**Kick-off: integrated geared servo actuator**

We sell drive parts from a catalogue to small builders of mobile robots, turntables and robot joints, and to university labs. They now couple motor, gearbox, brake and feedback themselves, and the result is long and hard to seal. We want all of it in one housing. Plan for 300 a year.

**Ratings**
- 48 V, 500 W, from the customer's own servo drive
- Overall ratio 100:1, which customers' controllers already use
- 188 N m rated, 300 N m peak, 30 rpm, endless rotation
- 100 kg payload bolted to the output
- 8,000 N radially and 500 N axially at the output face; output bearings to last 15,000 hours at that load and 30 rpm
- Emergency stops at twice the rated torque
- Rated torque held with the power off
- Backlash at the output no more than 8 arcmin

**What it bolts to**
- Machine side: 110 H7 bore and eight M5 screws on a 135 mm circle. The output face stands 29 mm in front of the mounting face.
- Load side: 40 mm H7 centring recess and twelve M6 threads on a 63 mm circle. These are two opposite groups of five at 22.5 degrees, with a single hole midway between the groups on each side.

**Size and mass**
- At most 220 mm from output face to rear end
- Everything but the loose cables within a 165 mm circle
- At most 13 kg

**Surroundings**
Vehicles and outdoor machines, IP65, -20 to 40 °C, always bolted to a metal frame. Power and signals leave in separate cables near the rear. The drive needs incremental position, commutation signals and winding temperature.

**Service**
A small workshop must be able to change the output seal, or the motor, without disturbing the setting of the output bearings.

Processes and suppliers are open.

**Design reasoning**

**Two ratings that pull apart**

I start with the power. 188 N m at 30 rpm is 188 × 3.14 = 590 W, and the brief allows 500 W. With some 6% lost in the gears, 500 W at the motor shaft gives 188 N m up to about 24 rpm, or 150 N m at 30 rpm. The data sheet must say so. Anything above that is for short periods, timed by the winding's thermistor. At 100:1 the motor turns at 3,000 rpm and must give about 2 N m for the rated torque.

**Splitting 100:1**

Coaxial planetary stages keep the body round. Three small stages would be easy on the teeth, but one more carrier as long as my first, with its washers, takes about 30 mm, and my two-stage layout is already 195 mm long. That makes 225 mm against 220, so I stay with two.

An even split of 10 × 10 looks natural. Inside the same output ring, though, the output sun shrinks to a 10.5 mm pitch circle, with a neck of about 8.7 mm below its roots. I design the gear for stops at 2.5 times the rated torque, which leaves margin over the brief's factor of two. The neck would then see 16 × 47,000 / (π × 8.7³) = 363 MPa. With 12.5 × 8 the neck is 11.7 mm and carries 58.8 N m, which is 187 MPa, against about 340 at which the core of 16MnCr5 yields in shear. So the output stage has 15, 45 and 105 teeth of module 0.9, and the first has 12, 63 and 138 of module 0.6. Each has three planets.

The output sun has no bearing at its tip. It is fixed in the first carrier, and that carrier floats with 0.5 mm of play across its nose, so the sun centres itself among the planets. The sun's shank is pressed 0.03 mm tight on 16 mm. At about 150 MPa and a friction of 0.12 that carries (π × 16 − 5) × 11.5 × 150 × 0.12 × 8 = 75,000 N mm, or 75 N m, against 59 in a stop. With the bore at the top of its tolerance it drops to about 52, so the key has to help there, and it could not take the stop alone.

For backlash, each output tooth is thinned by 0.015 mm and each output planet pin is matched to its needles within 0.01. That gives (0.03 + 0.01) / 27 rad, or 5.1 arcmin. The first stage adds (0.04 + 0.03) / 22.5 / 8 rad, or 1.3 arcmin.

**8,000 N on the face of the hub**

The output carrier and hub are one piece of 42CrMo4, straddled by two bearings back to back. Their pressure centres lie about 22 and 93 mm behind the hub's face, so the front one carries 8,000 × 93 / 71 = 10.5 kN and the rear one 2.5 kN. A thin 75 × 95 ball bearing is rated at 13.5 kN. In front, even the bare 8,000 N would wear it out in (13.5 / 8)³ = 4.8 million turns, or 2,700 hours. I put a 75 × 105 × 20 taper roller bearing of 72 kN there and keep the angular-contact ball bearing for the rear.

The taper bearing pushes back with about 2.9 kN. With 500 N pulling outward, the rear bearing sees 0.41 × 2.5 + 0.87 × 3.4 = 4.0 kN, which is 38 million turns or about 21,000 hours at 30 rpm. A ground shim sets the preload. The nut bottoms on the carrier and is locked by staking its lip into notches there. The price is a new nut whenever it has been off.

The housing is steel too, at 30 HRC. In aluminium, 60 degrees of warming would open the 105 mm seat by about 0.07 mm more than the bearing grows, and the bearing would be loose.

**Getting a broach through**

I want both ring gears broached as the last cut in tempered steel, with no quench afterwards to distort them. The first ring is cut straight into the barrel, where the broach has a free way out. The output ring can't be cut in the housing like that. Its roots lie on 96.1 mm, and the rear bearing's seat behind it is only 95. So it becomes a sleeve, 104.5 mm across and 24.5 long, pressed in with retaining compound against a web.

Eight 3 mm spring pins lock it. In a 2.5 times stop the ring takes 7/8 of 470 N m, so each pin sees 411 / 0.0505 / 8 = 1,020 N, against 3,160 N in single shear. This torque goes straight into the mounting flange and never reaches the barrel's screws.

Suns and planets are 16MnCr5, hobbed, case-hardened and ground. At 300 a year nearly everything else is turned and milled from bar or tube. The exceptions are two circuit boards, a laser-cut shield and the stator sheet. At 38 per motor that sheet comes to 11,400 a year, which suits a stamping die.

**A flat motor that comes off whole**

The stator is 100 mm outside, 66 in the bore and 19 long, with twelve coils round ten magnets. 2 N m over that gap is 2 / (2π × 0.0327² × 0.019) = 16 kPa of shear, which is modest for a motor cooled through its frame. I estimate 13 A at that torque.

Two aluminium plates and a sleeve hold the motor together with two tie screws. Two guide pins take the stator before the magnets pull. Four long screws from behind fix the whole motor to the barrel. It can therefore be run on the bench, and it comes away without touching the output bearings.

On the rear shaft sits a bought spring-applied brake of 3.2 N m, which is 320 N m at the hub before friction. It closes when the power goes. Behind it, a steel shield keeps the brake's field from the magnetic encoder on the shaft's end. Three Hall sensors face the rotor magnets for commutation.

**Wiring in view**

The red cable carries phases, earth and brake; the blue one carries encoder, Halls and thermistor. A closed cup as rear cover would mean joining plugs blind. Instead the cover is a tube with a lid in its rear end. The glands and cables are fitted to it on the bench, the tube goes on, the plugs are pushed in through the open end, and the lid closes it. No cable crosses the moving joint, so the output can turn endlessly.

Eight O-rings close the spigots, one of them between gear grease and motor. A lip seal runs on the hub behind a 0.3 mm gap. Its carrier is a separate ring that can be levered off at two notches once the actuator is off the machine.

Assembly runs from the front. The ring gear and its pins go into the housing, then the greased output stage, rear bearing, shim and nut. The seal carrier follows, then the barrel, the first stage, the finished motor, the cover and the lid.

**What I can promise**

- *Ratio and speed:* the ratio is met, 12.5 × 8 = 100. 30 rpm asks for 3,000 rpm from the winding on 48 V, which is to be tested.
- *188 N m, 500 W and 30 rpm together:* missed. It is 188 N m to about 24 rpm, or 150 N m at 30. Full torque at full speed takes 590 / 0.94, or about 630 W at the motor shaft, so my question to the buyer is: may the motor be rated for that, with more heat to carry off, or is the lower speed enough?
- *48 V and 300 N m peak:* the output sun's neck has 119 MPa at peak. Winding current and time at peak are to be tested.
- *Payload:* met on a level axis. 100 kg weighs 981 N, within the radial load while its centre is no more than 150 mm in front of the hub, and rated torque holds it up to 190 mm off the axis. With the axis upright, as in a turntable, the 981 N act along it and exceed the 500 N asked for. With the hub facing down, the rear bearing would then see 0.41 × 2.5 + 0.87 × 3.9 = 4.4 kN with the full radial load as well, which is about 16,000 hours and hardly above the 15,000 asked for. The axial rating is therefore 1,000 N, but upright axes must wait until the bearing's maker has confirmed that life with the preload included.
- *Bearing life:* not shown yet. At 500 N axially I get about 21,000 hours at the rear bearing, the weaker one, but without the preload. For 15,000 hours its load may rise from 4.0 to 4.5 kN, and the bearing's maker must work out whether the preload stays within that. At 1,000 N the 16,000 hours are too close to call and are still to be confirmed.
- *Emergency stop:* the output sun's neck and the ring pins hold at 2.5 times. The sun's press fit at its loosest, and the tooth flanks, at an estimated 1,190 MPa at rated torque, are to be tested in stops. Before that the fit must be made tighter, to keep 59 / 75 × 0.03 = 0.024 mm at its loosest; the shank has no tolerance in the model yet. The flanks' 1,190 × √2.5 = 1,880 MPa must be checked against the case's static limit.
- *Holding without power:* met, 3.2 × 100 = 320 N m against 188.
- *Backlash:* 6 to 7 arcmin by calculation; to be measured on the first units.
- *Size:* met, 195 mm long against 220, and 147 mm across the flange against 165. The glands stay inside that circle.
- *Mass:* estimated at 11 kg; to be weighed.
- *Interfaces:* met, with eight M5 clearance holes on 135 mm, the hub's face 29 mm in front of the flange, a 40 H7 recess and twelve M6 on 63 mm. The pilot is ground slightly under 110 and tapers at its front, because the pressed seal carrier swells it there.
- *IP65 and -20 °C:* to be tested. The grease is semi-fluid for the cold.
- *40 °C:* to be tested. I expect 80 W of loss and a cover at about 80 °C when bolted to a frame. Without the frame the load must come down. Bare metal at 80 °C burns a hand at a brief touch, so the cover carries a hot-surface sign on each side, as servo motors do, and the manual tells the builder to guard the actuator wherever hands can reach it.
- *Cables and signals:* met, with two separate cables near the rear.
- *Service:* met for both seal and motor. One comes off in front and the other behind, while shim and nut stay as set.

One trade-off stays with the customer. There is no sensor on the output, so a machine that needs its absolute angle must home on a switch.

**Open points**

- *Bearing life:* no release for upright axes until the rear bearing's life at 1,000 N is confirmed. Level axes wait for the sum with preload at 500 N.
- *Motor power:* the model that follows has the 500 W motor, not one for 630 W. Release waits for the buyer's answer, since more watts may mean another winding.

design.py (build123d, millimetres) builds the pieces and their assembly, and ends with product, the parts list, where each made piece names the folder of its shop programs. Its other words: bodies: what moves as one, the first standing still; joins: how the copies of a body hold; joints: a tree, each at 0 in the pose drawn; couples: gears, screws, belts and cables; cables: drawn only; order: each copy with the way it comes from, and how far; show: about six seconds of the product at work; stands: false if it is held, hung or bolted down; mounted: what a wall, door or bench holds; yearly: how many are made in a year; spec: the ratings, loads, sizes and flows of such a product; drives: what moves each axis; tools: tool points with their payload; tolerances: datums, sizes and fits that matter, by piece. Part 1 of 3:

FILE: design.py
"""Geared servo actuator, 500 W, 48 V, 100:1: flange output, two planetary stages, flat brushless motor, brake, Halls and encoder."""
import math
from collections import namedtuple

from build123d import *


# A name that begins with Z_ is a station, measured along the axis from the hub's face.
# Angles go round the axis from the top toward the red gland.

# ---- Edges and fits
EDGE = 0.5  # chamfer and lead-in
BREAK = 0.3  # broken edge
ROOT = 0.5  # radius where the flange meets the collar, and round the floor of the hub's recess
RAMP_L, RAMP_ANGLE = 1.2, 30  # lead-in of every bore that an O-ring enters
SEAM = 0.1  # gap at the lip of a spigot joint, so that the screwed faces seat
SLIP, LOOSE = 0.04, 0.16  # off a spigot that centres, and off one that only seals
TIGHT, PUSH = 0.03, 0.02  # on a pressed shaft or off the hole for a bought pin; off a shaft that slides in a bought bore
CUP_SEAT = 0.015  # drawn cups N6
SEAT, LIGHT_SEAT = 0.02, 0.006  # bearing seats: m5 and N6; k5 and K6
COARSE = {3: 0.5, 4: 0.7, 6: 1}  # pitches of ISO metric threads
RAMP_D = 2 * RAMP_L * math.tan(math.radians(RAMP_ANGLE))

# ---- Output hub: ISO 9409 style flange, 63 circle, 40 H7 centring recess
HUB_D = 75
HUB_PCD = 63
HUB_HOLES = [side + a for side in (0, 180) for a in (-45, -22.5, 0, 22.5, 45, 90)]
HUB_THREAD = 6
HUB_THREAD_DEPTH = 12
HUB_RELIEF_D, HUB_RELIEF_DEPTH = 6.4, 1.2
RECESS_D, Z_RECESS = 40, 14.5

# ---- Outside of the body: pilot 110 h7, eight M5 bolts on 135
PILOT_D, Z_BOSS, BOSS_CHAMFER = 110, 7, 1.5
FLANGE_D, Z_FLANGE, Z_COLLAR = 147, 29, 36.5
FLANGE_PCD, FLANGE_HOLE, FLANGE_HOLES = 135, 5.5, 8
COLLAR_D, COLLAR_ROUND = 121, 4
BARREL_D, Z_BARREL = 114, 70
Z_FRONT_RING, Z_BAND, Z_REAR_RING, Z_COVER, Z_END = 117.5, 124.5, 143.5, 150, 195
BAND_D = 106
COVER_D = 109
SIGN_T, SIGN_SPAN, SIGN_L, Z_SIGN, SIGN_ANGLES = 0.2, 26, 25, 160, (90, 270)  # hot-surface signs on the cover's sides

# ---- Glands and cable ends
GLAND_ANGLE, Z_GLAND = 22.5, 179
GLAND_SEAT_R, GLAND_SEAT_D = 53.5, 15.5
GLAND_AF, GLAND_CORNERS, GLAND_HEX, GLAND_NUT_D, GLAND_NUT_HEX_AT, GLAND_H = 13, 14.4, 2.8, 12.2, 6, 11.2
GLAND_DOME_D, GLAND_DOME_AT, GLAND_DOME_ROUND = 11.4, 9.6, 1.4
GLAND_THREAD, GLAND_PITCH, GLAND_THREAD_L = 10, 1, 5
GLAND_SEAL_D, GLAND_NECK_H, GLAND_SQUEEZE = 7.6, 8, 0.6
GLAND_CORD, GLAND_GROOVE_D, GLAND_GROOVE_DEPTH = 1, 12.4, 0.8  # O-ring under the hexagon
POWER_CABLE, SIGNAL_CABLE = (5.3, 67.7), (5, 67)  # diameter, and the radius at which it is cut off
GLAND_BORE, GLAND_NUT_BORE = 6.4, 6.8

# ---- Gears: 12.5 x 8 = 100 to 1; the lower ratio at the output leaves room for a stout sun
# The suns are shifted out, planets and rings in; shift and addendum are in modules, and thinning comes off each tooth
Stage = namedtuple("Stage", "module sun planet ring shift addendum thinning ring_bore")
STAGE_1 = Stage(0.6, 12, 63, 138, 0.4, 0.9, 0.02, 81.5)
STAGE_2 = Stage(0.9, 15, 45, 105, 0.35, 1, 0.015, 92.6)
PRESSURE_ANGLE, PLANET_ANGLES = 20, (0, 120, 240)
LEAD_RELIEF = 0.006  # off each flank of the output sun at its driven end, which winds up: 1,190 MPa along the whole tooth at rated torque
NEEDLE_PLAY = 0.01  # each output pin is matched to its needles; with the thinning, 6 to 7 arcmin at the hub
NECK_1_D, NECK_2_D, NECK_ROUND = 6.1, 11.7, 2  # the hob runs out here; the output neck has 190 MPa in a stop at 2.5 times the rated torque
WINDOW_ROUND, CARRIER_BORE = 4.2, 22  # in both carriers
WASHER_T, END_PLAY = 1, 0.3  # hardened washer each side of a planet, and the planet's play between them
WASHER_SINK, WASHER_ROOM = 0.5, 0.3  # each washer lies in a recess of its planet, this deep and this much wider
PIN_LEAD = (1.4, 2)  # a planet pin's nose: off its diameter, and how long
PIN_SINK, STAKE_D, STAKE_LIP, DENT_D, DENT_DEPTH = 1, 3, 0.5, 1.8, 0.8  # a planet pin ends under its face, and is staked
RATIO_1, RATIO_2 = (1 + s.ring / s.sun for s in (STAGE_1, STAGE_2))
ORBIT_1, ORBIT_2 = (s.module * (s.sun + s.planet) / 2 for s in (STAGE_1, STAGE_2))
SUN_1_D, SUN_2_D = (s.module * (s.sun + 2 * (s.addendum + s.shift)) for s in (STAGE_1, STAGE_2))

# ---- Output stage
Z_WINDOW_2, Z_WINDOW_2_END, WINDOW_2_W = 43, 63, 46.4
PIN_2, NEEDLES_2, WASHER_2_D = (15, 42), (15, 21, 16), 28  # HK1516, AS1528
PIN_2_GRIP = 0.01  # each seat is ground this much under its pin's grade; a tighter pin would lift the journals beside it out of round
PULL_THREAD, PULL_DEPTH = 6, 12  # in each output pin, to draw it; the core hole goes through and vents the seat
FRONT_BEARING, Z_FRONT_BEARING = (75, 105, 20), 21  # 32915 taper rollers
CUP_L, CUP_BORE, CUP_ANGLE, ROLLER, ROLLERS = 16, 94.2, 12.5, (6.8, 13.5), 34
REAR_BEARING, Z_REAR_BEARING = (75, 95, 10), 68
MAIN_BALL, MAIN_BALLS = 5, 30
SHOULDER_D, SHOULDER_L, CAGE_2_D = 84, 2, 74.6
RING_2_CLEAR_D, RING_2_RELIEF_W, WEB_BORE = 97, 3, 89  # each side of the ring's teeth, and the web before the rear bearing
RING_2_D = 104.5  # the ring gear is a sleeve that the broach passes through; it clears the cup's seat, and lies between cup and web
RING_PIN, RING_PIN_R, RING_PINS = (3, 16), 50.5, [10 + 45 * k for k in range(8)]  # ISO 8752, through the web into slots of the ring gear; the barrel shuts them in
SHIM_T, SHIM_D = 1, 81  # ground so that the bearings have their preload when the nut's lip meets the carrier
NUT_THREAD, NUT_PITCH, NUT_D, NUT_L, NUT_LIP = 75, 1, 83, 8.5, 1.5
NUT_SLOTS, NUT_SLOT_W, NUT_SLOT_DEPTH = 4, 7, 2.5
RELIEF_W, NUT_RELIEF_D = 1.6, 75.5  # the nut's thread relief; the carrier's thread runs out under the shim
LOCK_ANGLES, LOCK_W, LOCK_DEPTH = (45, 165, 285), 5.5, 1.5  # notches in the carrier's end: wherever the nut stops, two at least miss its slots
LOCK_SET = 1.2  # the tightened nut's lip is staked this far into each notch, which locks it both ways
REAR_RECESS_D, Z_CARRIER_2_BACK = 69.6, 76
FACE_2 = Z_WINDOW_2_END - Z_WINDOW_2 - 2 * (WASHER_T - WASHER_SINK) - END_PLAY
Z_PIN_2 = Z_CARRIER_2_BACK - PIN_SINK - PIN_2[1]
Z_CUP = Z_FRONT_BEARING + FRONT_BEARING[2]
Z_SHIM = Z_REAR_BEARING + REAR_BEARING[2]
Z_NUT = Z_SHIM + SHIM_T
Z_CARRIER_2_END = Z_NUT + NUT_L - NUT_LIP

# ---- Output seal
OUTPUT_SEAL, Z_OUTPUT_SEAL = (HUB_D, 90, 8), 9.5  # DIN 3760
HUB_GAP = 0.3  # between hub and front face; the seal lies behind it
Z_HOUSING = 9  # the front face is a ring of its own, so that bearing and seal go in
SEAL_CARRIER_D, SEAL_CARRIER_GRIP, Z_SEAL_CARRIER_END = 105.5, 0.04, 20
PRY_ANGLES, PRY_W, PRY_DEPTH = (145, 325), 10, 1.5  # two notches behind the ring's rim: it is levered off to change the seal
NOSE_D, Z_NOSE_END = PILOT_D - 0.08, 25  # the pilot tapers to this from there, since the pressed ring swells it by 0.04
PILOT_GROUND_D = PILOT_D - 0.012  # the top of g6, so that the pilot is within h7 once the ring is in

# ---- First stage
Z_WINDOW_1, Z_WINDOW_1_END, WINDOW_1_W = 88, 101, 43.4
PIN_1, NEEDLES_1, WASHER_1_D = (10, 22), (10, 14, 10), 24  # h6, HK1010, AS1024
KNOCK_OUT_D = 6  # through the floor under each pin
RING_1_CLEAR_D = 85  # lets the broach through
CAGE_1_D, CAGE_1_WALLS, CARRIER_1_HUB_D = 66, (7, 5), 36
THRUST_BORE, THRUST_D, THRUST_T, THRUST_PLAY, THRUST_SPIGOT = 30, 44, 2, 0.2, 1.5  # bronze washers
Z_CARRIER_1, FLOAT = 75, 0.5  # its nose has this play in the output carrier, so that the output sun centres itself among the planets
SHANK_D, SUN_COLLAR_D, SUN_COLLAR_L = 16, 18, 1  # the output sun in the first carrier
SUN_KEY = (5, 10, 3, 2.3)  # DIN 6885: width, length, depth in shaft, depth in hub
FACE_1 = Z_WINDOW_1_END - Z_WINDOW_1 - 2 * (WASHER_T - WASHER_SINK) - END_PLAY
Z_CAGE_1, Z_CAGE_1_END = Z_WINDOW_1 - CAGE_1_WALLS[0], Z_WINDOW_1_END + CAGE_1_WALLS[1]
Z_PIN_1 = Z_CAGE_1_END - PIN_SINK - PIN_1[1]
Z_SUN_KEY = (Z_CARRIER_1 + Z_WINDOW_1 - EDGE) / 2
Z_THRUST_FACE = Z_CARRIER_2_BACK + THRUST_T + THRUST_PLAY
Z_PLATE_BOSS = Z_CAGE_1_END + THRUST_T + THRUST_PLAY
THRUST_SPIGOT_D = THRUST_BORE - THRUST_PLAY

# ---- Spigots, O-rings and screws of the body
GEAR_SPIGOT_D, COVER_SPIGOT_D = 110, 105
Z_HOUSING_END, Z_FRONT_PLATE, Z_SLEEVE, Z_SLEEVE_END, Z_REAR_PLATE_END, Z_LID = 79, 112, 119, 148, 157, 186  # faces that seat
CORD, GROOVE_W, GROOVE_DEPTH, GROOVE_LAND = 1.5, 2, 1.2, 1.3
M4_CLEAR, M4_COUNTERBORE, M4_THREAD_DEPTH, MOTOR_THREAD_DEPTH = 4.5, 7.5, 9, 11
BARREL_SCREW, MOTOR_SCREW, LONG_SCREW, BRAKE_SCREW, SMALL_SCREW = 35, 50, 40, 30, 6  # lengths
BARREL_SCREW_R, BARREL_SCREWS, Z_BARREL_SCREW = 50.75, [22.5 + 45 * k for k in range(8)], 107.5
# Behind the stator's teeth: two ties keep the motor together as a unit, four screws hold it to the barrel, two pins guide and clock stack and rear plate
TIE_R, Z_TIE_SCREW, TIE_SCREWS, MOTOR_SCREWS, GUIDE_PINS = 46.5, 152.8, [90, 270], [30 + 90 * k for k in range(4)], [0, 180]
GUIDE, GUIDE_CLEAR, GUIDE_ROOM = (4, 40), 4.2, 5.5  # ISO 2338
COVER_SCREW_R, COVER_SCREWS, Z_COVER_SCREW, COVER_COUNTERBORE = 46, [45 + 90 * k for k in range(4)], 189.5, 8.5
LID_PULLS, LID_PULL_DEPTH = [0, 180], 5  # blind M4 holes to draw the lid
DOWEL, DOWEL_R, DOWEL_ANGLE, DOWEL_SET = (3, 10), 50, 45, 6  # ISO 8752, one at each end of the barrel
COVER_DOWEL_R, COVER_DOWEL_ANGLE = 48.5, 142  # and one under the cover
DOWEL_CLEAR, DOWEL_ROOM = 3.2, 5  # the hole that a dowel clocks
PLUG_ANGLE, Z_PLUG, PLUG_SEAT_R, PLUG_SEAT_D, PLUG_THREAD, PLUG_PITCH = 270, 104.7, 52.7, 12.5, 8, 1  # DIN 908 grease plug
SEAL_RING_T = 1  # DIN 7603 sealing rings

# ---- Motor: 12 slots, 10 poles, 16 turns a coil
STATOR_D, STATOR_BORE, Z_STATOR, SHEET_T, SHEETS = 100, 66, 124, 0.5, 38
SLOTS, TOOTH_W, SHOE_R, YOKE_R, SLOT_MOUTH, SLOT_ROUND = 12, 9, 34.5, 43, 3, 0.4
LINER_T, LINER_CHEEK, COIL_T = 0.25, 4.5, 4  # the liner's cheeks cover slot floor and shoe, and stand out past the coil
LINK_D, LINK_RADII, LINK_SPAN = 1.8, (38, 39.8, 41.6), 250  # jumpers and star point on the rear coil ends
STATOR_STOP_D = 98.4
POLES, MAGNET_ARC, MAGNET_T, BANDING_T, AIR_GAP = 10, 30, 3.1, 0.3, 0.6
Z_ROTOR, ROTOR_L, ROTOR_RIM_D, Z_ROTOR_WEB, ROTOR_WEB = 123.5, 22, 50, 132, 10
ROTOR_SEAT_D, SHAFT_COLLAR_D, BRAKE_SHOULDER_D, BRAKE_SEAT_D, Z_SHAFT_END = 17, 20, 14.5, 12, 177
SHAFT_KEY = (4, 8, 2.5, 1.8)  # DIN 6885
MOTOR_BEARING, Z_MOTOR_BEARINGS = (15, 32, 9), (118, 143)  # 6002
MOTOR_SEAL, Z_MOTOR_SEAL, SEAL_LAND_D = (14, 26, 7), 116.5, 23  # DIN 3760; the bearing passes over its track without touching
CIRCLIP_T, CIRCLIP_GROOVE_D, CIRCLIP_GROOVE_W = 1.2, 33.7, 1.3  # DIN 472 for 32
WAVE_H = 1.6  # working height of the wave spring, 3 free
BEARING_HUB_D, Z_FRONT_HUB_END = 40, 131
POCKET_D, Z_FRONT_POCKET, Z_REAR_POCKET = 86.8, 117.5, 150  # room for the coil ends
STACK_L = SHEETS * SHEET_T
STACK_HOLES = [(M4_CLEAR, TIE_SCREWS + MOTOR_SCREWS), (GUIDE_CLEAR, GUIDE_PINS)]
JOURNAL_D = MOTOR_BEARING[0] + LIGHT_SEAT
ROTOR_D = STATOR_BORE - 2 * (AIR_GAP + BANDING_T + MAGNET_T)
Z_SHAFT = Z_WINDOW_1 + EDGE
Z_COIL_END = Z_STATOR + STACK_L + LINER_T + COIL_T
Z_LINKS_END = Z_COIL_END + LINK_D

# ---- Brake, feedback and wiring under the cover
# The cover is a tube with a lid let into its rear end: every plug goes in, in view, after the cover is on; its screws run inside four lobes
LOBE_BORE, COVER_BORE, BAY_W, BAY_SPAN = 84, 98, 15, 55  # bays between the lobes
LID_WELL_D, LID_WELL_CHAMFER, LID_T = 76, 4, 2
BRAKE_D, BRAKE_L, BRAKE_R, BRAKE_BORE = 72, 22, 31, 23
BRAKE_FLANGE, BRAKE_DISC, BRAKE_ARMATURE, BRAKE_GAP, BRAKE_SLEEVE = 3, 3.5, 3, 0.2, 8.4
BRAKE_HUB, BRAKE_SQUARE, HUB_PLAY = (22, 10), 19, 0.1  # the disc slides on a square hub, which lies between a shoulder and a circlip
CLIP_T, CLIP_GROOVE_D, CLIP_GROOVE_W = 1, 11.5, 1.1  # DIN 471 for 12
SHIELD_T, SHIELD_HOLE, STANDOFF_D, STANDOFF_L, STANDOFF_R = 1.9, 13, 4.2, 6, 20.5
BOARD_T, M3_CLEAR, ENCODER_D = 1.6, 3.2, 54
STANDOFFS = (45, 165, 285)  # on the encoder board, from its signal socket
SENSE_MAGNET, SENSE_GAP, HOLDER_D, HOLDER_PIN = (6, 2.5), 2.2, 10, (6, 6)  # the gap is from magnet to board
HALL_ANGLE, HALL_SPAN, HALL_RADII, HALL_SENSOR_R = 247.5, 92, (21.5, 43), 30.5
HALL_SCREW_R, HALL_SCREWS, HALL_SOCKET_R = 27, (-38, 38), 39.5
SIGNAL_PINS, HALL_PINS, GH_PITCH, GH_DEEP, GH_HIGH, GH_ENDS, GH_GRIP = 13, 7, 1.25, 4.05, 4.25, 4.5, 3  # JST GH, latching
GH_MOUTH_R = 24  # on the encoder board's open side
# The winding's and the thermistor's sockets stand on the stator and pass through the rear plate; the brake's is screwed to it
SOCKET_R, POWER_ANGLE, THERMISTOR_ANGLE, BRAKE_SOCKET_ANGLE = 41.5, 67.5, 165, -10
POWER_SIZE, POWER_GRIP, POWER_PITCH = (8, 14, 14, 1), 9, 4  # across, wide, deep and wall
PAIR_SIZE, PAIR_GRIP, PAIR_PITCH = (4.5, 6, 11, 0.7), 5, 2  # two poles
SOCKET_WINDOW, THERMISTOR_HOLE = (22, 10), 9
THERMISTOR, THERMISTOR_R = (3, 12), 39.6  # in a slot of the stator
BRAKE_LEADS, BRAKE_LUG_ANGLE, BRAKE_LUG_T = 2, -21, 2
EARTH_ANGLE, EARTH_T, EARTH_OFFSET, EARTH_H = 19, 0.8, 5.5, 9
PHASE_WIRE, BRAKE_WIRE, SENSOR_WIRE, SIGNAL_LOOM, WIRE_R, LOOM_BEND = 1.9, 0.9, 0.5, 2.4, 39, 7
BRAKE_SCREWS = [HALL_ANGLE + 60 + 120 * k for k in range(3)]
ENCODER_ANGLE = -GLAND_ANGLE
Z_SHIELD = Z_REAR_PLATE_END + BRAKE_L
Z_ENCODER = Z_SHIELD + STANDOFF_L
Z_BRAKE_HUB = Z_REAR_PLATE_END + BRAKE_FLANGE + BRAKE_GAP / 2
Z_CLIP = Z_BRAKE_HUB + BRAKE_HUB[1] + HUB_PLAY
Z_BRAKE_LEADS = Z_REAR_PLATE_END + 12
SHAFT_KEYS = [(ROTOR_SEAT_D, (Z_ROTOR_WEB + Z_MOTOR_BEARINGS[1]) / 2), (BRAKE_SEAT_D, Z_BRAKE_HUB + BRAKE_HUB[1] / 2)]
REAR_PLATE_M3 = [(HALL_SCREW_R, [HALL_ANGLE + a for a in HALL_SCREWS]), (SOCKET_R, [EARTH_ANGLE, BRAKE_LUG_ANGLE])]
SOCKET_WINDOWS = [(HALL_SOCKET_R, HALL_ANGLE), (SOCKET_R, POWER_ANGLE)]
SHIELD_STANDOFFS = [ENCODER_ANGLE - a for a in STANDOFFS]
BAY_R, BAYS = (COVER_BORE - BAY_W) / 2, [a + 45 for a in COVER_SCREWS]

# ---- Ratings
# Bolted to a frame at 40 C, the 80 W lost at 500 W bring the cover to about 80 C
RATED_NM, OUTPUT_RPM = 188, 30
PEAK_NM, PAYLOAD_KG = 300, 100
RADIAL_N, AXIAL_N = 8000, 1000  # on an upright axis the payload's 981 N act axially


# ---- Turned outlines, front to rear: (diameter, station), then a chamfer or (0, radius) if the corner has one
# The centre holes in the two suns' noses, and the radii that tools leave in corners, are left out


def groove(bore, z, play=SLIP):
    """O-ring groove, from z on, in the spigot that goes into this bore."""
    d, root = bore - play, bore - 2 * GROOVE_DEPTH
    return [(d, z), (root, z), (root, z + GROOVE_W), (d, z + GROOVE_W)]


def ramp(bore, z, front):
    """The lead-in for an O-ring, at the front or the rear mouth of a bore."""
    return [(bore + RAMP_D, z), (bore, z + RAMP_L)] if front else [(bore, z - RAMP_L), (bore + RAMP_D, z)]


def pin_outline(d, length):
    return [(d - PIN_LEAD[0], 0), (d, PIN_LEAD[1]), (d, length, BREAK)]


def planet_outline(stage, face, needles, washer_d):
    tip_d, seat, recess = stage.module * (stage.planet + 2 * (stage.addendum - stage.shift)), needles[1] - CUP_SEAT, washer_d + WASHER_ROOM
    inside = [(recess, 0), (recess, WASHER_SINK), (seat, WASHER_SINK, BREAK), (seat, face - WASHER_SINK, BREAK), (recess, face - WASHER_SINK), (recess, face)]
    return [(tip_d, 0, BREAK), (tip_d, face, BREAK)], inside


Z_GROOVES = {
    "seal carrier": Z_SEAL_CARRIER_END - GROOVE_LAND - GROOVE_W,
    "housing": Z_HOUSING_END - GROOVE_LAND - GROOVE_W,
    "plate boss": Z_PLATE_BOSS + 1,  # keeps the grease from the screw holes, which lead into the motor
    "front plate": Z_FRONT_PLATE + GROOVE_LAND,
    "sleeve front": Z_SLEEVE + GROOVE_LAND,
    "sleeve rear": Z_SLEEVE_END - GROOVE_LAND - GROOVE_W,
    "rear plate": Z_REAR_PLATE_END - GROOVE_LAND - GROOVE_W,
    "lid": Z_LID + GROOVE_LAND,
}
TRACK_2 = (Z_WINDOW_2 + EDGE, Z_WINDOW_2_END - EDGE)
TRACK_1 = (Z_WINDOW_1 + EDGE, Z_WINDOW_1_END - EDGE)
PLANET_2, PLANET_1 = (STAGE_2, FACE_2, NEEDLES_2, WASHER_2_D), (STAGE_1, FACE_1, NEEDLES_1, WASHER_1_D)
FRONT_JOURNAL_D, REAR_JOURNAL_D = FRONT_BEARING[0] + SEAT, REAR_BEARING[0] + LIGHT_SEAT
FRONT_SEAT_D, REAR_SEAT_D = FRONT_BEARING[1] - LIGHT_SEAT, REAR_BEARING[1] - SEAT
Z_WEB = TRACK_2[1] + RING_2_RELIEF_W

CARRIER_2_OUTSIDE = [
    (HUB_D, 0, EDGE), (HUB_D, Z_FRONT_BEARING - SHOULDER_L), (SHOULDER_D, Z_FRONT_BEARING - SHOULDER_L, BREAK), (SHOULDER_D, Z_FRONT_BEARING),
    (FRONT_JOURNAL_D, Z_FRONT_BEARING), (FRONT_JOURNAL_D, Z_CUP), (CAGE_2_D, Z_CUP + 1), (CAGE_2_D, Z_REAR_BEARING - 2),
    (REAR_JOURNAL_D, Z_REAR_BEARING - 1), (REAR_JOURNAL_D, Z_SHIM), (NUT_THREAD, Z_NUT), (NUT_THREAD, Z_CARRIER_2_END, 0.8),
]
CARRIER_2_RECESS = [(RECESS_D, 0, BREAK), (RECESS_D, Z_RECESS, 0, ROOT), (0, Z_RECESS)]
CARRIER_2_INSIDE = [
    (0, Z_WINDOW_2 - 1), (CARRIER_BORE, Z_WINDOW_2 - 1), (CARRIER_BORE, Z_CARRIER_1 - 2 * SUN_COLLAR_L, EDGE), (THRUST_SPIGOT_D + FLOAT, Z_CARRIER_1 - 2 * SUN_COLLAR_L),
    (THRUST_SPIGOT_D + FLOAT, Z_CARRIER_2_BACK, BREAK), (REAR_RECESS_D, Z_CARRIER_2_BACK), (REAR_RECESS_D, Z_CARRIER_2_END),
]
HOUSING_OUTSIDE = [
    (NOSE_D, Z_HOUSING), (PILOT_GROUND_D, Z_NOSE_END), (PILOT_GROUND_D, Z_FLANGE), (FLANGE_D, Z_FLANGE, EDGE), (FLANGE_D, Z_COLLAR, EDGE), (COLLAR_D, Z_COLLAR, 0, ROOT),
    (COLLAR_D, Z_BARREL, 0, COLLAR_ROUND), (GEAR_SPIGOT_D - SLIP, Z_BARREL), *groove(GEAR_SPIGOT_D, Z_GROOVES["housing"]),
    (GEAR_SPIGOT_D - SLIP, Z_HOUSING_END, EDGE),
]
HOUSING_INSIDE = [
    (SEAL_CARRIER_D + RAMP_D, Z_HOUSING), *ramp(SEAL_CARRIER_D, Z_HOUSING + PRY_DEPTH, True), (SEAL_CARRIER_D, Z_CUP - CUP_L - 2), (FRONT_SEAT_D, Z_CUP - CUP_L - 1),
    (FRONT_SEAT_D, Z_CUP + EDGE), (RING_2_D, Z_CUP + EDGE + 1), (RING_2_D, Z_WEB),
    (WEB_BORE, Z_WEB), (WEB_BORE, Z_REAR_BEARING), (REAR_SEAT_D, Z_REAR_BEARING), (REAR_SEAT_D, Z_HOUSING_END, BREAK),
]
RING_2_OUTSIDE = [(RING_2_D + TIGHT, Z_CUP, BREAK), (RING_2_D + TIGHT, Z_WEB, EDGE)]
RING_2_INSIDE = [
    (RING_2_CLEAR_D, Z_CUP), (RING_2_CLEAR_D, TRACK_2[0]), *[(STAGE_2.ring_bore, z) for z in TRACK_2], (RING_2_CLEAR_D, TRACK_2[1]), (RING_2_CLEAR_D, Z_WEB),
]
SEAL_CARRIER_OUTSIDE = [
    (NOSE_D, Z_BOSS, BOSS_CHAMFER), (NOSE_D, Z_HOUSING), *[(SEAL_CARRIER_D + SEAL_CARRIER_GRIP, z) for z in (Z_HOUSING, Z_GROOVES["seal carrier"])],
    *groove(SEAL_CARRIER_D, Z_GROOVES["seal carrier"])[1:], (SEAL_CARRIER_D - SLIP, Z_SEAL_CARRIER_END, EDGE),
]
SEAL_CARRIER_INSIDE = [
    (HUB_D + 2 * HUB_GAP, Z_BOSS), (HUB_D + 2 * HUB_GAP, Z_OUTPUT_SEAL), (OUTPUT_SEAL[1], Z_OUTPUT_SEAL), (OUTPUT_SEAL[1], Z_SEAL_CARRIER_END, EDGE),
]
NUT_OUTSIDE = [(NUT_D, 0, BREAK), (NUT_D, NUT_L, BREAK)]
NUT_INSIDE = [
    (NUT_THREAD, 0), (NUT_THREAD, NUT_L - NUT_LIP - RELIEF_W), (NUT_RELIEF_D, NUT_L - NUT_LIP - RELIEF_W), (NUT_RELIEF_D, NUT_L - NUT_LIP),
    (REAR_RECESS_D, NUT_L - NUT_LIP), (REAR_RECESS_D, NUT_L, BREAK),
]
SHIM_OUTSIDE = [(SHIM_D, 0), (SHIM_D, SHIM_T)]
SHIM_INSIDE = [(REAR_BEARING[0] + 0.2, 0), (REAR_BEARING[0] + 0.2, SHIM_T)]
THRUST_OUTSIDE = [(THRUST_D, 0, BREAK), (THRUST_D, THRUST_T)]
THRUST_INSIDE = [(THRUST_BORE, 0, BREAK), (THRUST_BORE, THRUST_T)]
BARREL_OUTSIDE = [(BARREL_D, Z_BARREL + SEAM), (BARREL_D, Z_FRONT_RING - SEAM)]
BARREL_INSIDE = [
    *ramp(GEAR_SPIGOT_D, Z_BARREL + SEAM, True), (GEAR_SPIGOT_D, Z_HOUSING_END), (RING_1_CLEAR_D, Z_HOUSING_END, BREAK), (RING_1_CLEAR_D, TRACK_1[0]),
    *[(STAGE_1.ring_bore, z) for z in TRACK_1], (RING_1_CLEAR_D, TRACK_1[1]), *ramp(RING_1_CLEAR_D, Z_FRONT_PLATE, False), (GEAR_SPIGOT_D, Z_FRONT_PLATE),
    *ramp(GEAR_SPIGOT_D, Z_FRONT_RING - SEAM, False),
]
CARRIER_1_OUTSIDE = [
    (THRUST_SPIGOT_D, Z_CARRIER_1, BREAK), (THRUST_SPIGOT_D, Z_THRUST_FACE), (CARRIER_1_HUB_D, Z_THRUST_FACE, BREAK),
    (CARRIER_1_HUB_D, Z_CAGE_1), (CAGE_1_D, Z_CAGE_1, EDGE), (CAGE_1_D, Z_CAGE_1_END, EDGE),
    (THRUST_SPIGOT_D, Z_CAGE_1_END), (THRUST_SPIGOT_D, Z_CAGE_1_END + THRUST_SPIGOT, BREAK),
]
CARRIER_1_INSIDE = [(SHANK_D, Z_CARRIER_1, EDGE), (SHANK_D, Z_WINDOW_1), (CARRIER_BORE, Z_WINDOW_1), (CARRIER_BORE, Z_CAGE_1_END + THRUST_SPIGOT, BREAK)]
SUN_OUTSIDE = [
    (SUN_2_D, Z_WINDOW_2, EDGE), (SUN_2_D, Z_WINDOW_2_END - 1), (NECK_2_D, Z_WINDOW_2_END + 1, 0, NECK_ROUND),
    (NECK_2_D, Z_CARRIER_1 - SUN_COLLAR_L, 0, NECK_ROUND), (SUN_COLLAR_D, Z_CARRIER_1 - SUN_COLLAR_L, BREAK), (SUN_COLLAR_D, Z_CARRIER_1),
    (SHANK_D + TIGHT, Z_CARRIER_1), (SHANK_D + TIGHT, Z_WINDOW_1 - EDGE, EDGE),
]
Z_SEAL_TRACK, Z_JOURNAL_END = Z_PLATE_BOSS + 1, Z_MOTOR_BEARINGS[1] + MOTOR_BEARING[2] + 1
SHAFT_OUTSIDE = [
    (SUN_1_D, Z_SHAFT, BREAK), (SUN_1_D, TRACK_1[1]), (NECK_1_D, TRACK_1[1] + 1.5, 0, NECK_ROUND), (NECK_1_D, Z_SEAL_TRACK, 0, NECK_ROUND),
    (MOTOR_SEAL[0], Z_SEAL_TRACK, 1), (MOTOR_SEAL[0], Z_MOTOR_SEAL), (JOURNAL_D, Z_MOTOR_BEARINGS[0]),
    (JOURNAL_D, Z_MOTOR_BEARINGS[0] + MOTOR_BEARING[2]), (SHAFT_COLLAR_D, Z_MOTOR_BEARINGS[0] + MOTOR_BEARING[2], BREAK),
    (SHAFT_COLLAR_D, Z_ROTOR_WEB), (ROTOR_SEAT_D + TIGHT, Z_ROTOR_WEB), (ROTOR_SEAT_D + TIGHT, Z_MOTOR_BEARINGS[1], BREAK), (JOURNAL_D, Z_MOTOR_BEARINGS[1]),
    (JOURNAL_D, Z_JOURNAL_END - 1), (BRAKE_SHOULDER_D, Z_JOURNAL_END), (BRAKE_SHOULDER_D, Z_BRAKE_HUB), (BRAKE_SEAT_D - PUSH, Z_BRAKE_HUB),
    (BRAKE_SEAT_D - PUSH, Z_CLIP), (CLIP_GROOVE_D, Z_CLIP), (CLIP_GROOVE_D, Z_CLIP + CLIP_GROOVE_W), (BRAKE_SEAT_D - PUSH, Z_CLIP + CLIP_GROOVE_W),
    (BRAKE_SEAT_D - PUSH, Z_SHAFT_END, EDGE),
]
SHAFT_INSIDE = [(0, Z_SHAFT_END - HOLDER_PIN[1] - 1), (HOLDER_PIN[0], Z_SHAFT_END - HOLDER_PIN[1] - 1), (HOLDER_PIN[0], Z_SHAFT_END, BREAK)]
ROTOR_OUTSIDE = [(ROTOR_D, Z_ROTOR, BREAK), (ROTOR_D, Z_ROTOR + ROTOR_L, BREAK)]
ROTOR_INSIDE = [
    (ROTOR_RIM_D, Z_ROTOR, BREAK), (ROTOR_RIM_D, Z_ROTOR_WEB, 0, 1), (ROTOR_SEAT_D, Z_ROTOR_WEB, EDGE), (ROTOR_SEAT_D, Z_ROTOR_WEB + ROTOR_WEB, EDGE),
    (ROTOR_RIM_D, Z_ROTOR_WEB + ROTOR_WEB, 0, 1), (ROTOR_RIM_D, Z_ROTOR + ROTOR_L, BREAK),
]
Z_HOLDER, Z_HOLDER_END = Z_SHAFT_END - HOLDER_PIN[1], Z_ENCODER - SENSE_GAP
HOLDER_OUTSIDE = [(HOLDER_PIN[0] + TIGHT, Z_HOLDER, EDGE), (HOLDER_PIN[0] + TIGHT, Z_SHAFT_END), (HOLDER_D, Z_SHAFT_END), (HOLDER_D, Z_HOLDER_END, BREAK)]
HOLDER_INSIDE = [(0, Z_HOLDER_END - SENSE_MAGNET[1]), (SENSE_MAGNET[0] + 0.1, Z_HOLDER_END - SENSE_MAGNET[1]), (SENSE_MAGNET[0] + 0.1, Z_HOLDER_END)]
Z_CIRCLIP = Z_MOTOR_BEARINGS[0] + MOTOR_BEARING[2]
FRONT_PLATE_OUTSIDE = [
    (RING_1_CLEAR_D - LOOSE, Z_PLATE_BOSS, BREAK), *groove(RING_1_CLEAR_D, Z_GROOVES["plate boss"], LOOSE), (RING_1_CLEAR_D - LOOSE, Z_FRONT_PLATE),
    (GEAR_SPIGOT_D - SLIP, Z_FRONT_PLATE, EDGE),
    *groove(GEAR_SPIGOT_D, Z_GROOVES["front plate"]), (GEAR_SPIGOT_D - SLIP, Z_FRONT_RING), (BARREL_D, Z_FRONT_RING), (BARREL_D, Z_BAND, BREAK),
]
FRONT_PLATE_FACE = [
    *ramp(BAND_D, Z_BAND, False)[::-1], (BAND_D, Z_SLEEVE), (POCKET_D, Z_SLEEVE), (POCKET_D, Z_FRONT_POCKET), (BEARING_HUB_D, Z_FRONT_POCKET),
    (BEARING_HUB_D, Z_FRONT_HUB_END, BREAK),
]
FRONT_PLATE_INSIDE = [
    (MOTOR_SEAL[1], Z_PLATE_BOSS, BREAK), (MOTOR_SEAL[1], Z_MOTOR_SEAL), (SEAL_LAND_D, Z_MOTOR_SEAL), (SEAL_LAND_D, Z_MOTOR_BEARINGS[0]),
    (MOTOR_BEARING[1], Z_MOTOR_BEARINGS[0]), (MOTOR_BEARING[1], Z_CIRCLIP), (CIRCLIP_GROOVE_D, Z_CIRCLIP), (CIRCLIP_GROOVE_D, Z_CIRCLIP + CIRCLIP_GROOVE_W),
    (MOTOR_BEARING[1], Z_CIRCLIP + CIRCLIP_GROOVE_W), (MOTOR_BEARING[1], Z_FRONT_HUB_END, EDGE),
]
SLEEVE_OUTSIDE = [
    (BAND_D - SLIP, Z_SLEEVE, BREAK), *groove(BAND_D, Z_GROOVES["sleeve front"]), *groove(BAND_D, Z_GROOVES["sleeve rear"]), (BAND_D - SLIP, Z_SLEEVE_END, BREAK),
]
SLEEVE_INSIDE = [(STATOR_STOP_D, Z_SLEEVE), (STATOR_STOP_D, Z_STATOR), (STATOR_D + 0.05, Z_STATOR), (STATOR_D + 0.05, Z_SLEEVE_END, EDGE)]
Z_WAVE = Z_MOTOR_BEARINGS[1] + MOTOR_BEARING[2]
REAR_PLATE_OUTSIDE = [
    (COVER_D, Z_REAR_RING, BREAK), (COVER_D, Z_COVER), (COVER_SPIGOT_D - LOOSE, Z_COVER), *groove(COVER_SPIGOT_D, Z_GROOVES["rear plate"], LOOSE),
    (COVER_SPIGOT_D - LOOSE, Z_REAR_PLATE_END, EDGE),
]
REAR_PLATE_FACE = [
    *ramp(BAND_D, Z_REAR_RING, True), (BAND_D, Z_SLEEVE_END), (POCKET_D, Z_SLEEVE_END), (POCKET_D, Z_REAR_POCKET), (BEARING_HUB_D, Z_REAR_POCKET),
    (BEARING_HUB_D, Z_MOTOR_BEARINGS[1], BREAK),
]
REAR_PLATE_INSIDE = [(MOTOR_BEARING[1], Z_MOTOR_BEARINGS[1], EDGE), (MOTOR_BEARING[1], Z_WAVE + WAVE_H), (SEAL_LAND_D, Z_WAVE + WAVE_H), (SEAL_LAND_D, Z_REAR_PLATE_END, BREAK)]
COVER_OUTSIDE = [(COVER_D, Z_COVER + SEAM), (COVER_D, Z_END, EDGE)]
COVER_INSIDE = [
    *ramp(COVER_SPIGOT_D, Z_COVER + SEAM, True), (COVER_SPIGOT_D, Z_REAR_PLATE_END), (LOBE_BORE, Z_REAR_PLATE_END), (LOBE_BORE, Z_LID),
    (COVER_SPIGOT_D, Z_LID), *ramp(COVER_SPIGOT_D, Z_END, False),
]
LID_OUTSIDE = [(COVER_SPIGOT_D - LOOSE, Z_LID, EDGE), *groove(COVER_SPIGOT_D, Z_GROOVES["lid"], LOOSE), (COVER_SPIGOT_D - LOOSE, Z_END, BREAK)]
LID_INSIDE = [(LID_WELL_D, Z_LID, LID_WELL_CHAMFER), (LID_WELL_D, Z_END - LID_T, 0, 2), (0, Z_END - LID_T)]


# ---- Sketches and features that several pieces share


def half_section(outline, origin=0):
    """The half section of a turned piece whose own zero lies at the station origin."""
    with BuildSketch(Plane.XZ) as section:
        Polygon(*[(d / 2, z - origin) for d, z, *_ in outline], align=None)
        for d, z, *corner in outline:
            if corner:
                vertex = section.vertices().sort_by_distance((d / 2, z - origin, 0))[0]
                chamfer(vertex, corner[0]) if corner[0] else fillet(vertex, corner[1])
    return section.sketch


def polar(r, angle):
    return r * math.cos(math.radians(angle)), r * math.sin(math.radians(angle))


def spots(r, angles, z, forward=False):
    """Places for holes in the face at height z; they go in against the axis, or along it from a front face."""
    return Locations(*[Location((*polar(r, a), z), (180 * forward, 0, 0)) for a in angles])


def radial(r, angle, z):
    """A place on the outside, with its z pointing away from the axis."""
    return Rot(0, 0, angle) * Pos(r, 0, z) * Rot(0, 90, 0)


def hole(*steps):
    """A stepped hole below z = 0, from (diameter, depth) pairs."""
    with BuildPart() as cutter:
        for d, depth in steps:
            Cylinder(d / 2, depth, align=(Align.CENTER, Align.CENTER, Align.MAX))
    return cutter.part


def drilled_depth(d, depth):
    return depth + 2 * COARSE[d]


def tapped(d, depth):
    return hole((d, depth), (d - COARSE[d], drilled_depth(d, depth)))


def flank(module, teeth, shift, thinning, r0, r1, count=7):
    """(radius, angle from the tooth's middle) along an involute flank."""
    alpha, pitch_d = math.radians(PRESSURE_ANGLE), module * teeth
    base_r = pitch_d / 2 * math.cos(alpha)
    at_base = (module * (math.pi / 2 + 2 * shift * math.tan(alpha)) - thinning) / pitch_d + math.tan(alpha) - alpha
    roll = [math.sqrt(max((r / base_r) ** 2 - 1, 0)) for r in (r0, r1)]
    rolls = [roll[0] + (roll[1] - roll[0]) * k / (count - 1) for k in range(count)]
    return [(base_r * math.hypot(1, t), math.degrees(at_base - t + math.atan(t))) for t in rolls]


def tooth_gap(module, teeth, shift, thinning):
    root_r, over_r, half = module * (teeth / 2 - 1.25 + shift), module * (teeth / 2 + 1.1 + shift), 180 / teeth
    side = flank(module, teeth, shift, thinning, root_r, over_r)
    with BuildSketch() as gap:
        with BuildLine():
            for way in (1, -1):
                Spline(*[polar(r, way * (half - a)) for r, a in side])
            low = [side[0]] + [(root_r, side[0][1])] * (side[0][0] > root_r + 0.01)
            Polyline(*[polar(r, half - a) for r, a in low], *[polar(r, a - half) for r, a in low[::-1]])
            Polyline(polar(over_r, half - side[-1][1]), (over_r + module, 0), polar(over_r, side[-1][1] - half))
        make_face()
    return gap.sketch


def tooth_gaps(stage, teeth, shift, length, relief=0):
    """What is cut out of a blank, with a tooth on x; each flank falls away by the relief toward the far end."""
    near, far = (tooth_gap(stage.module, teeth, shift, stage.thinning + 2 * off) for off in (0, relief))
    gap = loft([near, Pos(0, 0, length) * far], mode=Mode.PRIVATE) if relief else extrude(near, length, dir=(0, 0, 1), mode=Mode.PRIVATE)
    with BuildPart() as gaps, PolarLocations(0, teeth, 180 / teeth):
        add(gap)
    return gaps.part


def ring_flank(stage, count):
    """One side of a gap of a ring gear, from inside its bore to the root."""
    root_r = stage.module * (stage.ring / 2 + 1.25 - stage.shift)
    return flank(stage.module, stage.ring, -stage.shift, -stage.thinning, stage.ring_bore / 2 - 0.1, root_r, count)


def ring_gaps(stage, z):
    """What is cut out of a ring gear."""
    left, right = ([polar(r, way * a) for r, a in ring_flank(stage, 3)] for way in (1, -1))
    with BuildSketch() as gap:
        with BuildLine():
            ThreePointArc(*left)
            ThreePointArc(*right)
            Line(left[-1], right[-1])
            Line(left[0], right[0])
        make_face()
    with BuildSketch(Plane.XY.offset(z)) as gaps:
        with PolarLocations(0, stage.ring):
            add(gap.sketch)
    return gaps.sketch


def planet_windows(z0, z1, width, reach):
    """Three slots that meet at the axis; the cutter leaves their corners round."""
    with BuildPart() as windows:
        for angle in PLANET_ANGLES:
            with BuildSketch(Plane(radial(0, angle, (z0 + z1) / 2))):
                RectangleRounded(z1 - z0, width, WINDOW_ROUND)
            extrude(amount=reach)
    return windows.part


def stake_pins(pin_d, orbit, z):
    """Two punches beside each planet pin's hole push lips over the pin's end: the lips, and the dents that they come from."""
    beside = (pin_d + STAKE_D) / 2 - STAKE_LIP
    places = [Rot(0, 0, a) * Pos(orbit, side * beside, z) for a in PLANET_ANGLES for side in (1, -1)]
    with BuildPart() as lips, Locations(*places):
        Cylinder(STAKE_D / 2, PIN_SINK, align=(Align.CENTER, Align.CENTER, Align.MAX))
    with BuildPart() as dents, Locations(*places):
        Cone(0, DENT_D / 2, DENT_DEPTH, align=(Align.CENTER, Align.CENTER, Align.MAX))
    return lips.part, dents.part


def lip_wedges(z):
    """What a face of the nut's lip, at height z, sweeps as the punch bends it into the carrier's notches."""
    root, reach = NUT_RELIEF_D / 2, (NUT_RELIEF_D - REAR_RECESS_D) / 2
    with BuildPart() as wedges:
        for angle in LOCK_ANGLES:
            with BuildSketch(Plane.XZ.rotated((0, 0, angle))):
                Polygon((root - 2 * reach, z - 2 * LOCK_SET), (root, z), (root - 2 * reach, z), align=None)
            extrude(amount=LOCK_W / 2, both=True)
        Hole(REAR_RECESS_D / 2)
    return wedges.part

def key_seat(key, shaft_d, z):
    """The outline of a keyway on its floor."""
    with BuildSketch(Plane(radial(shaft_d / 2 - key[2], 0, z))) as seat:
        SlotOverall(key[1], key[0])
    return seat.sketch


def hub_keyway(key, bore, z):
    with BuildSketch(Plane.XY.offset(z)) as keyway:
        Rectangle(bore / 2 + key[3], key[0], align=(Align.MIN, Align.CENTER))
    return keyway.sketch


def solid_end(outline, index):
    return (0, outline[index][1])


# ---- Made pieces: the gear


def make_output_carrier(staked=True):
    with BuildPart() as carrier:
        revolve(half_section(CARRIER_2_OUTSIDE + CARRIER_2_INSIDE[::-1] + CARRIER_2_RECESS[::-1]), Axis.Z)
        add(planet_windows(Z_WINDOW_2, Z_WINDOW_2_END, WINDOW_2_W, CAGE_2_D), mode=Mode.SUBTRACT)
        with spots(ORBIT_2, PLANET_ANGLES, Z_CARRIER_2_BACK):
            add(hole((PIN_2[0] - PIN_2_GRIP, Z_CARRIER_2_BACK - Z_PIN_2)), mode=Mode.SUBTRACT)
        with spots(HUB_PCD / 2, HUB_HOLES, 0, forward=True):
            add(tapped(HUB_THREAD, HUB_THREAD_DEPTH), mode=Mode.SUBTRACT)
            add(hole((HUB_RELIEF_D, HUB_RELIEF_DEPTH)), mode=Mode.SUBTRACT)
        with BuildSketch(Plane.XY.offset(Z_CARRIER_2_END)):  # notches that lock the nut
            with Locations(*[Rot(0, 0, a) * Pos(NUT_THREAD / 2, 0) for a in LOCK_ANGLES]):
                Rectangle(2 * (NUT_THREAD - REAR_RECESS_D), LOCK_W)
        extrude(amount=-LOCK_DEPTH, mode=Mode.SUBTRACT)
        if staked:
            lips, dents = stake_pins(PIN_2[0], ORBIT_2, Z_CARRIER_2_BACK)
            add(lips)
            add(dents, mode=Mode.SUBTRACT)
    return carrier.part


def make_front_housing():
    with BuildPart() as housing:
        revolve(half_section(HOUSING_OUTSIDE + HOUSING_INSIDE[::-1], Z_HOUSING), Axis.Z)
        with Locations((0, 0, Z_COLLAR - Z_HOUSING)), PolarLocations(FLANGE_PCD / 2, FLANGE_HOLES):
            Hole(FLANGE_HOLE / 2)
        with spots(BARREL_SCREW_R, BARREL_SCREWS, Z_HOUSING_END - Z_HOUSING):
            add(tapped(4, M4_THREAD_DEPTH), mode=Mode.SUBTRACT)
        with spots(DOWEL_R, [DOWEL_ANGLE], Z_HOUSING_END - Z_HOUSING):
            add(hole((DOWEL[0], DOWEL_SET)), mode=Mode.SUBTRACT)
        with spots(RING_PIN_R, RING_PINS, Z_HOUSING_END - Z_HOUSING):
            add(hole((RING_PIN[0], Z_HOUSING_END - Z_WEB)), mode=Mode.SUBTRACT)
        with BuildSketch():  # pry notches
            with Locations(*[Rot(0, 0, a) * Pos(SEAL_CARRIER_D / 2, 0) for a in PRY_ANGLES]):
                Rectangle(PRY_W, PRY_W)
        extrude(amount=PRY_DEPTH, mode=Mode.SUBTRACT)
    return housing.part


def make_output_ring_gear():
    with BuildPart() as ring:
        revolve(half_section(RING_2_OUTSIDE + RING_2_INSIDE[::-1], Z_CUP), Axis.Z)
        with BuildSketch(Plane.XY.offset(Z_WEB - Z_CUP)):  # slots for the pins, behind the teeth
            with Locations(*[Rot(0, 0, a) * Pos(RING_PIN_R, 0) for a in RING_PINS]):
                Rectangle(RING_2_D - RING_2_CLEAR_D, RING_PIN[0])
        extrude(amount=-RING_2_RELIEF_W, mode=Mode.SUBTRACT)
        extrude(ring_gaps(STAGE_2, TRACK_2[0] - Z_CUP), TRACK_2[1] - TRACK_2[0], dir=(0, 0, 1), mode=Mode.SUBTRACT)
    return ring.part


def make_seal_carrier():
    with BuildPart() as ring:
        revolve(half_section(SEAL_CARRIER_OUTSIDE + SEAL_CARRIER_INSIDE[::-1], Z_BOSS), Axis.Z)
    return ring.part


def make_preload_shim():
    with BuildPart() as shim:
        revolve(half_section(SHIM_OUTSIDE + SHIM_INSIDE[::-1]), Axis.Z)
    return shim.part


def make_preload_nut(staked=True):
    with BuildPart() as nut:
        revolve(half_section(NUT_OUTSIDE + NUT_INSIDE[::-1]), Axis.Z)
        with BuildSketch(Plane.XY.offset(NUT_L)):  # spanner slots
            with PolarLocations(NUT_THREAD / 2, NUT_SLOTS):
                Rectangle(2 * (NUT_D - REAR_RECESS_D), NUT_SLOT_W)
        extrude(amount=-NUT_SLOT_DEPTH, mode=Mode.SUBTRACT)
        if staked:
            add(lip_wedges(NUT_L - NUT_LIP))
            add(lip_wedges(NUT_L), mode=Mode.SUBTRACT)
    return nut.part


def make_output_planet_pin():
    with BuildPart() as pin:
        revolve(half_section([(0, 0), *pin_outline(*PIN_2), (0, PIN_2[1])]), Axis.Z)
        with Locations((0, 0, PIN_2[1])):
            add(hole((PULL_THREAD, PULL_DEPTH), (PULL_THREAD - COARSE[PULL_THREAD], PIN_2[1])), mode=Mode.SUBTRACT)
    return pin.part


def planet(stage, face, needles, washer_d):
    outside, inside = planet_outline(stage, face, needles, washer_d)
    with BuildPart() as gear:
        revolve(half_section(outside + inside[::-1]), Axis.Z)
        add(tooth_gaps(stage, stage.planet, -stage.shift, face), mode=Mode.SUBTRACT)
    return gear.part


def make_output_planet():
    return planet(*PLANET_2)


def make_first_planet():
    return planet(*PLANET_1)


def make_output_sun():
    with BuildPart() as sun:
        revolve(half_section([solid_end(SUN_OUTSIDE, 0), *SUN_OUTSIDE, solid_end(SUN_OUTSIDE, -1)], Z_WINDOW_2), Axis.Z)
        add(tooth_gaps(STAGE_2, STAGE_2.sun, STAGE_2.shift, Z_WINDOW_2_END + 3 - Z_WINDOW_2, LEAD_RELIEF), mode=Mode.SUBTRACT)
        extrude(key_seat(SUN_KEY, SHANK_D, Z_SUN_KEY - Z_WINDOW_2), SUN_KEY[0], mode=Mode.SUBTRACT)
    return sun.part


def make_first_carrier(staked=True):
    with BuildPart() as carrier:
        revolve(half_section(CARRIER_1_OUTSIDE + CARRIER_1_INSIDE[::-1], Z_CARRIER_1), Axis.Z)
        add(planet_windows(Z_WINDOW_1 - Z_CARRIER_1, Z_WINDOW_1_END - Z_CARRIER_1, WINDOW_1_W, CAGE_1_D), mode=Mode.SUBTRACT)
        with spots(ORBIT_1, PLANET_ANGLES, Z_CAGE_1_END - Z_CARRIER_1):
            add(hole((PIN_1[0] - TIGHT, Z_CAGE_1_END - Z_PIN_1), (KNOCK_OUT_D, Z_CAGE_1_END - Z_CAGE_1)), mode=Mode.SUBTRACT)
        extrude(hub_keyway(SUN_KEY, SHANK_D, 0), Z_WINDOW_1 - Z_CARRIER_1, mode=Mode.SUBTRACT)
        if staked:
            lips, dents = stake_pins(PIN_1[0], ORBIT_1, Z_CAGE_1_END - Z_CARRIER_1)
            add(lips)
            add(dents, mode=Mode.SUBTRACT)
    return carrier.part


def make_carrier_washer():
    with BuildPart() as washer:
        revolve(half_section(THRUST_OUTSIDE + THRUST_INSIDE[::-1]), Axis.Z)
    return washer.part


def make_barrel():
    with BuildPart() as barrel:
        revolve(half_section(BARREL_OUTSIDE + BARREL_INSIDE[::-1], Z_BARREL), Axis.Z)
        with spots(BARREL_SCREW_R, BARREL_SCREWS, Z_FRONT_PLATE - Z_BARREL):
            add(hole((M4_CLEAR, Z_FRONT_PLATE - Z_HOUSING_END), (M4_COUNTERBORE, Z_FRONT_PLATE - Z_BARREL_SCREW)), mode=Mode.SUBTRACT)
        with spots(TIE_R, MOTOR_SCREWS, Z_FRONT_PLATE - Z_BARREL):
            add(tapped(4, MOTOR_THREAD_DEPTH), mode=Mode.SUBTRACT)
        with spots(DOWEL_R, [DOWEL_ANGLE], Z_FRONT_PLATE - Z_BARREL):
            add(hole((DOWEL[0], DOWEL_SET)), mode=Mode.SUBTRACT)
        with spots(DOWEL_R, [DOWEL_ANGLE], Z_HOUSING_END - Z_BARREL, forward=True):
            add(hole((DOWEL_CLEAR, DOWEL_ROOM)), mode=Mode.SUBTRACT)
        with Locations(radial(BARREL_D / 2, PLUG_ANGLE, Z_PLUG - Z_BARREL)):  # grease port
            add(hole((PLUG_SEAT_D, BARREL_D / 2 - PLUG_SEAT_R), (PLUG_THREAD, (BARREL_D - STAGE_1.ring_bore) / 2)), mode=Mode.SUBTRACT)
        extrude(ring_gaps(STAGE_1, TRACK_1[0] - Z_BARREL), TRACK_1[1] - TRACK_1[0], dir=(0, 0, 1), mode=Mode.SUBTRACT)
    return barrel.part


# ---- Made pieces: the motor


def make_front_motor_plate():
    with BuildPart() as plate:
        revolve(half_section(FRONT_PLATE_OUTSIDE + FRONT_PLATE_FACE + FRONT_PLATE_INSIDE[::-1], Z_FRONT_PLATE), Axis.Z)
        for d, angles in ((M4_CLEAR, MOTOR_SCREWS), (4, TIE_SCREWS), (GUIDE[0] - TIGHT, GUIDE_PINS)):
            with spots(TIE_R, angles, Z_SLEEVE - Z_FRONT_PLATE):
                add(hole((d, Z_SLEEVE - Z_FRONT_PLATE)), mode=Mode.SUBTRACT)
        with spots(DOWEL_R, [DOWEL_ANGLE], Z_SLEEVE - Z_FRONT_PLATE):
            add(hole((DOWEL_CLEAR, Z_SLEEVE - Z_FRONT_PLATE)), mode=Mode.SUBTRACT)
    return plate.part


def make_stator_sleeve():
    with BuildPart() as sleeve:
        revolve(half_section(SLEEVE_OUTSIDE + SLEEVE_INSIDE[::-1], Z_SLEEVE), Axis.Z)
    return sleeve.part


def slot_outline():
    """One stator slot about +x, from its mouth round to its mouth: (x, y) or (x, y, corner radius)."""
    half = math.radians(180 / SLOTS)
    beside_tooth = lambda r: (r * math.cos(half) + TOOTH_W / 2 * math.sin(half), r * math.sin(half) - TOOTH_W / 2 * math.cos(half), SLOT_ROUND)
    side = [
        (STATOR_BORE / 2 - 1, SLOT_MOUTH / 2),
        ((SHOE_R - SLOT_MOUTH / 2 * math.sin(half)) / math.cos(half), SLOT_MOUTH / 2, SLOT_ROUND),
        beside_tooth(SHOE_R),
        beside_tooth(YOKE_R),
    ]
    return [(x, -y, *r) for x, y, *r in side] + [(YOKE_R / math.cos(half), 0, SLOT_ROUND)] + side[::-1]


def make_stator_lamination():
    with BuildSketch() as slot:
        Polygon(*[corner[:2] for corner in slot_outline()], align=None)
        fillet(slot.vertices().filter_by(lambda v: v.X > STATOR_BORE / 2), SLOT_ROUND)
    with BuildPart() as sheet:
        with BuildSketch():
            Circle(STATOR_D / 2)
            Circle(STATOR_BORE / 2, mode=Mode.SUBTRACT)
            with PolarLocations(0, SLOTS, 180 / SLOTS):
                add(slot.sketch, mode=Mode.SUBTRACT)
            for d, angles in STACK_HOLES:
                with spots(TIE_R, angles, 0):
                    Circle(d / 2, mode=Mode.SUBTRACT)
        extrude(amount=SHEET_T)
    return sheet.part


def make_rotor_shaft():
    with BuildPart() as shaft:
        revolve(half_section([solid_end(SHAFT_OUTSIDE, 0), *SHAFT_OUTSIDE, *SHAFT_INSIDE[::-1]], Z_SHAFT), Axis.Z)
        add(tooth_gaps(STAGE_1, STAGE_1.sun, STAGE_1.shift, Z_WINDOW_1_END + 3 - Z_SHAFT), mode=Mode.SUBTRACT)
        for seat_d, z in SHAFT_KEYS:
            extrude(key_seat(SHAFT_KEY, seat_d, z - Z_SHAFT), SHAFT_KEY[0], mode=Mode.SUBTRACT)
    return shaft.part


def make_rotor_hub():
    with BuildPart() as hub:
        revolve(half_section(ROTOR_OUTSIDE + ROTOR_INSIDE[::-1], Z_ROTOR), Axis.Z)
        extrude(hub_keyway(SHAFT_KEY, ROTOR_SEAT_D, 0), ROTOR_L, mode=Mode.SUBTRACT)
    return hub.part


def make_magnet_holder():
    with BuildPart() as holder:
        revolve(half_section([solid_end(HOLDER_OUTSIDE, 0), *HOLDER_OUTSIDE, *HOLDER_INSIDE[::-1]], Z_HOLDER), Axis.Z)
    return holder.part
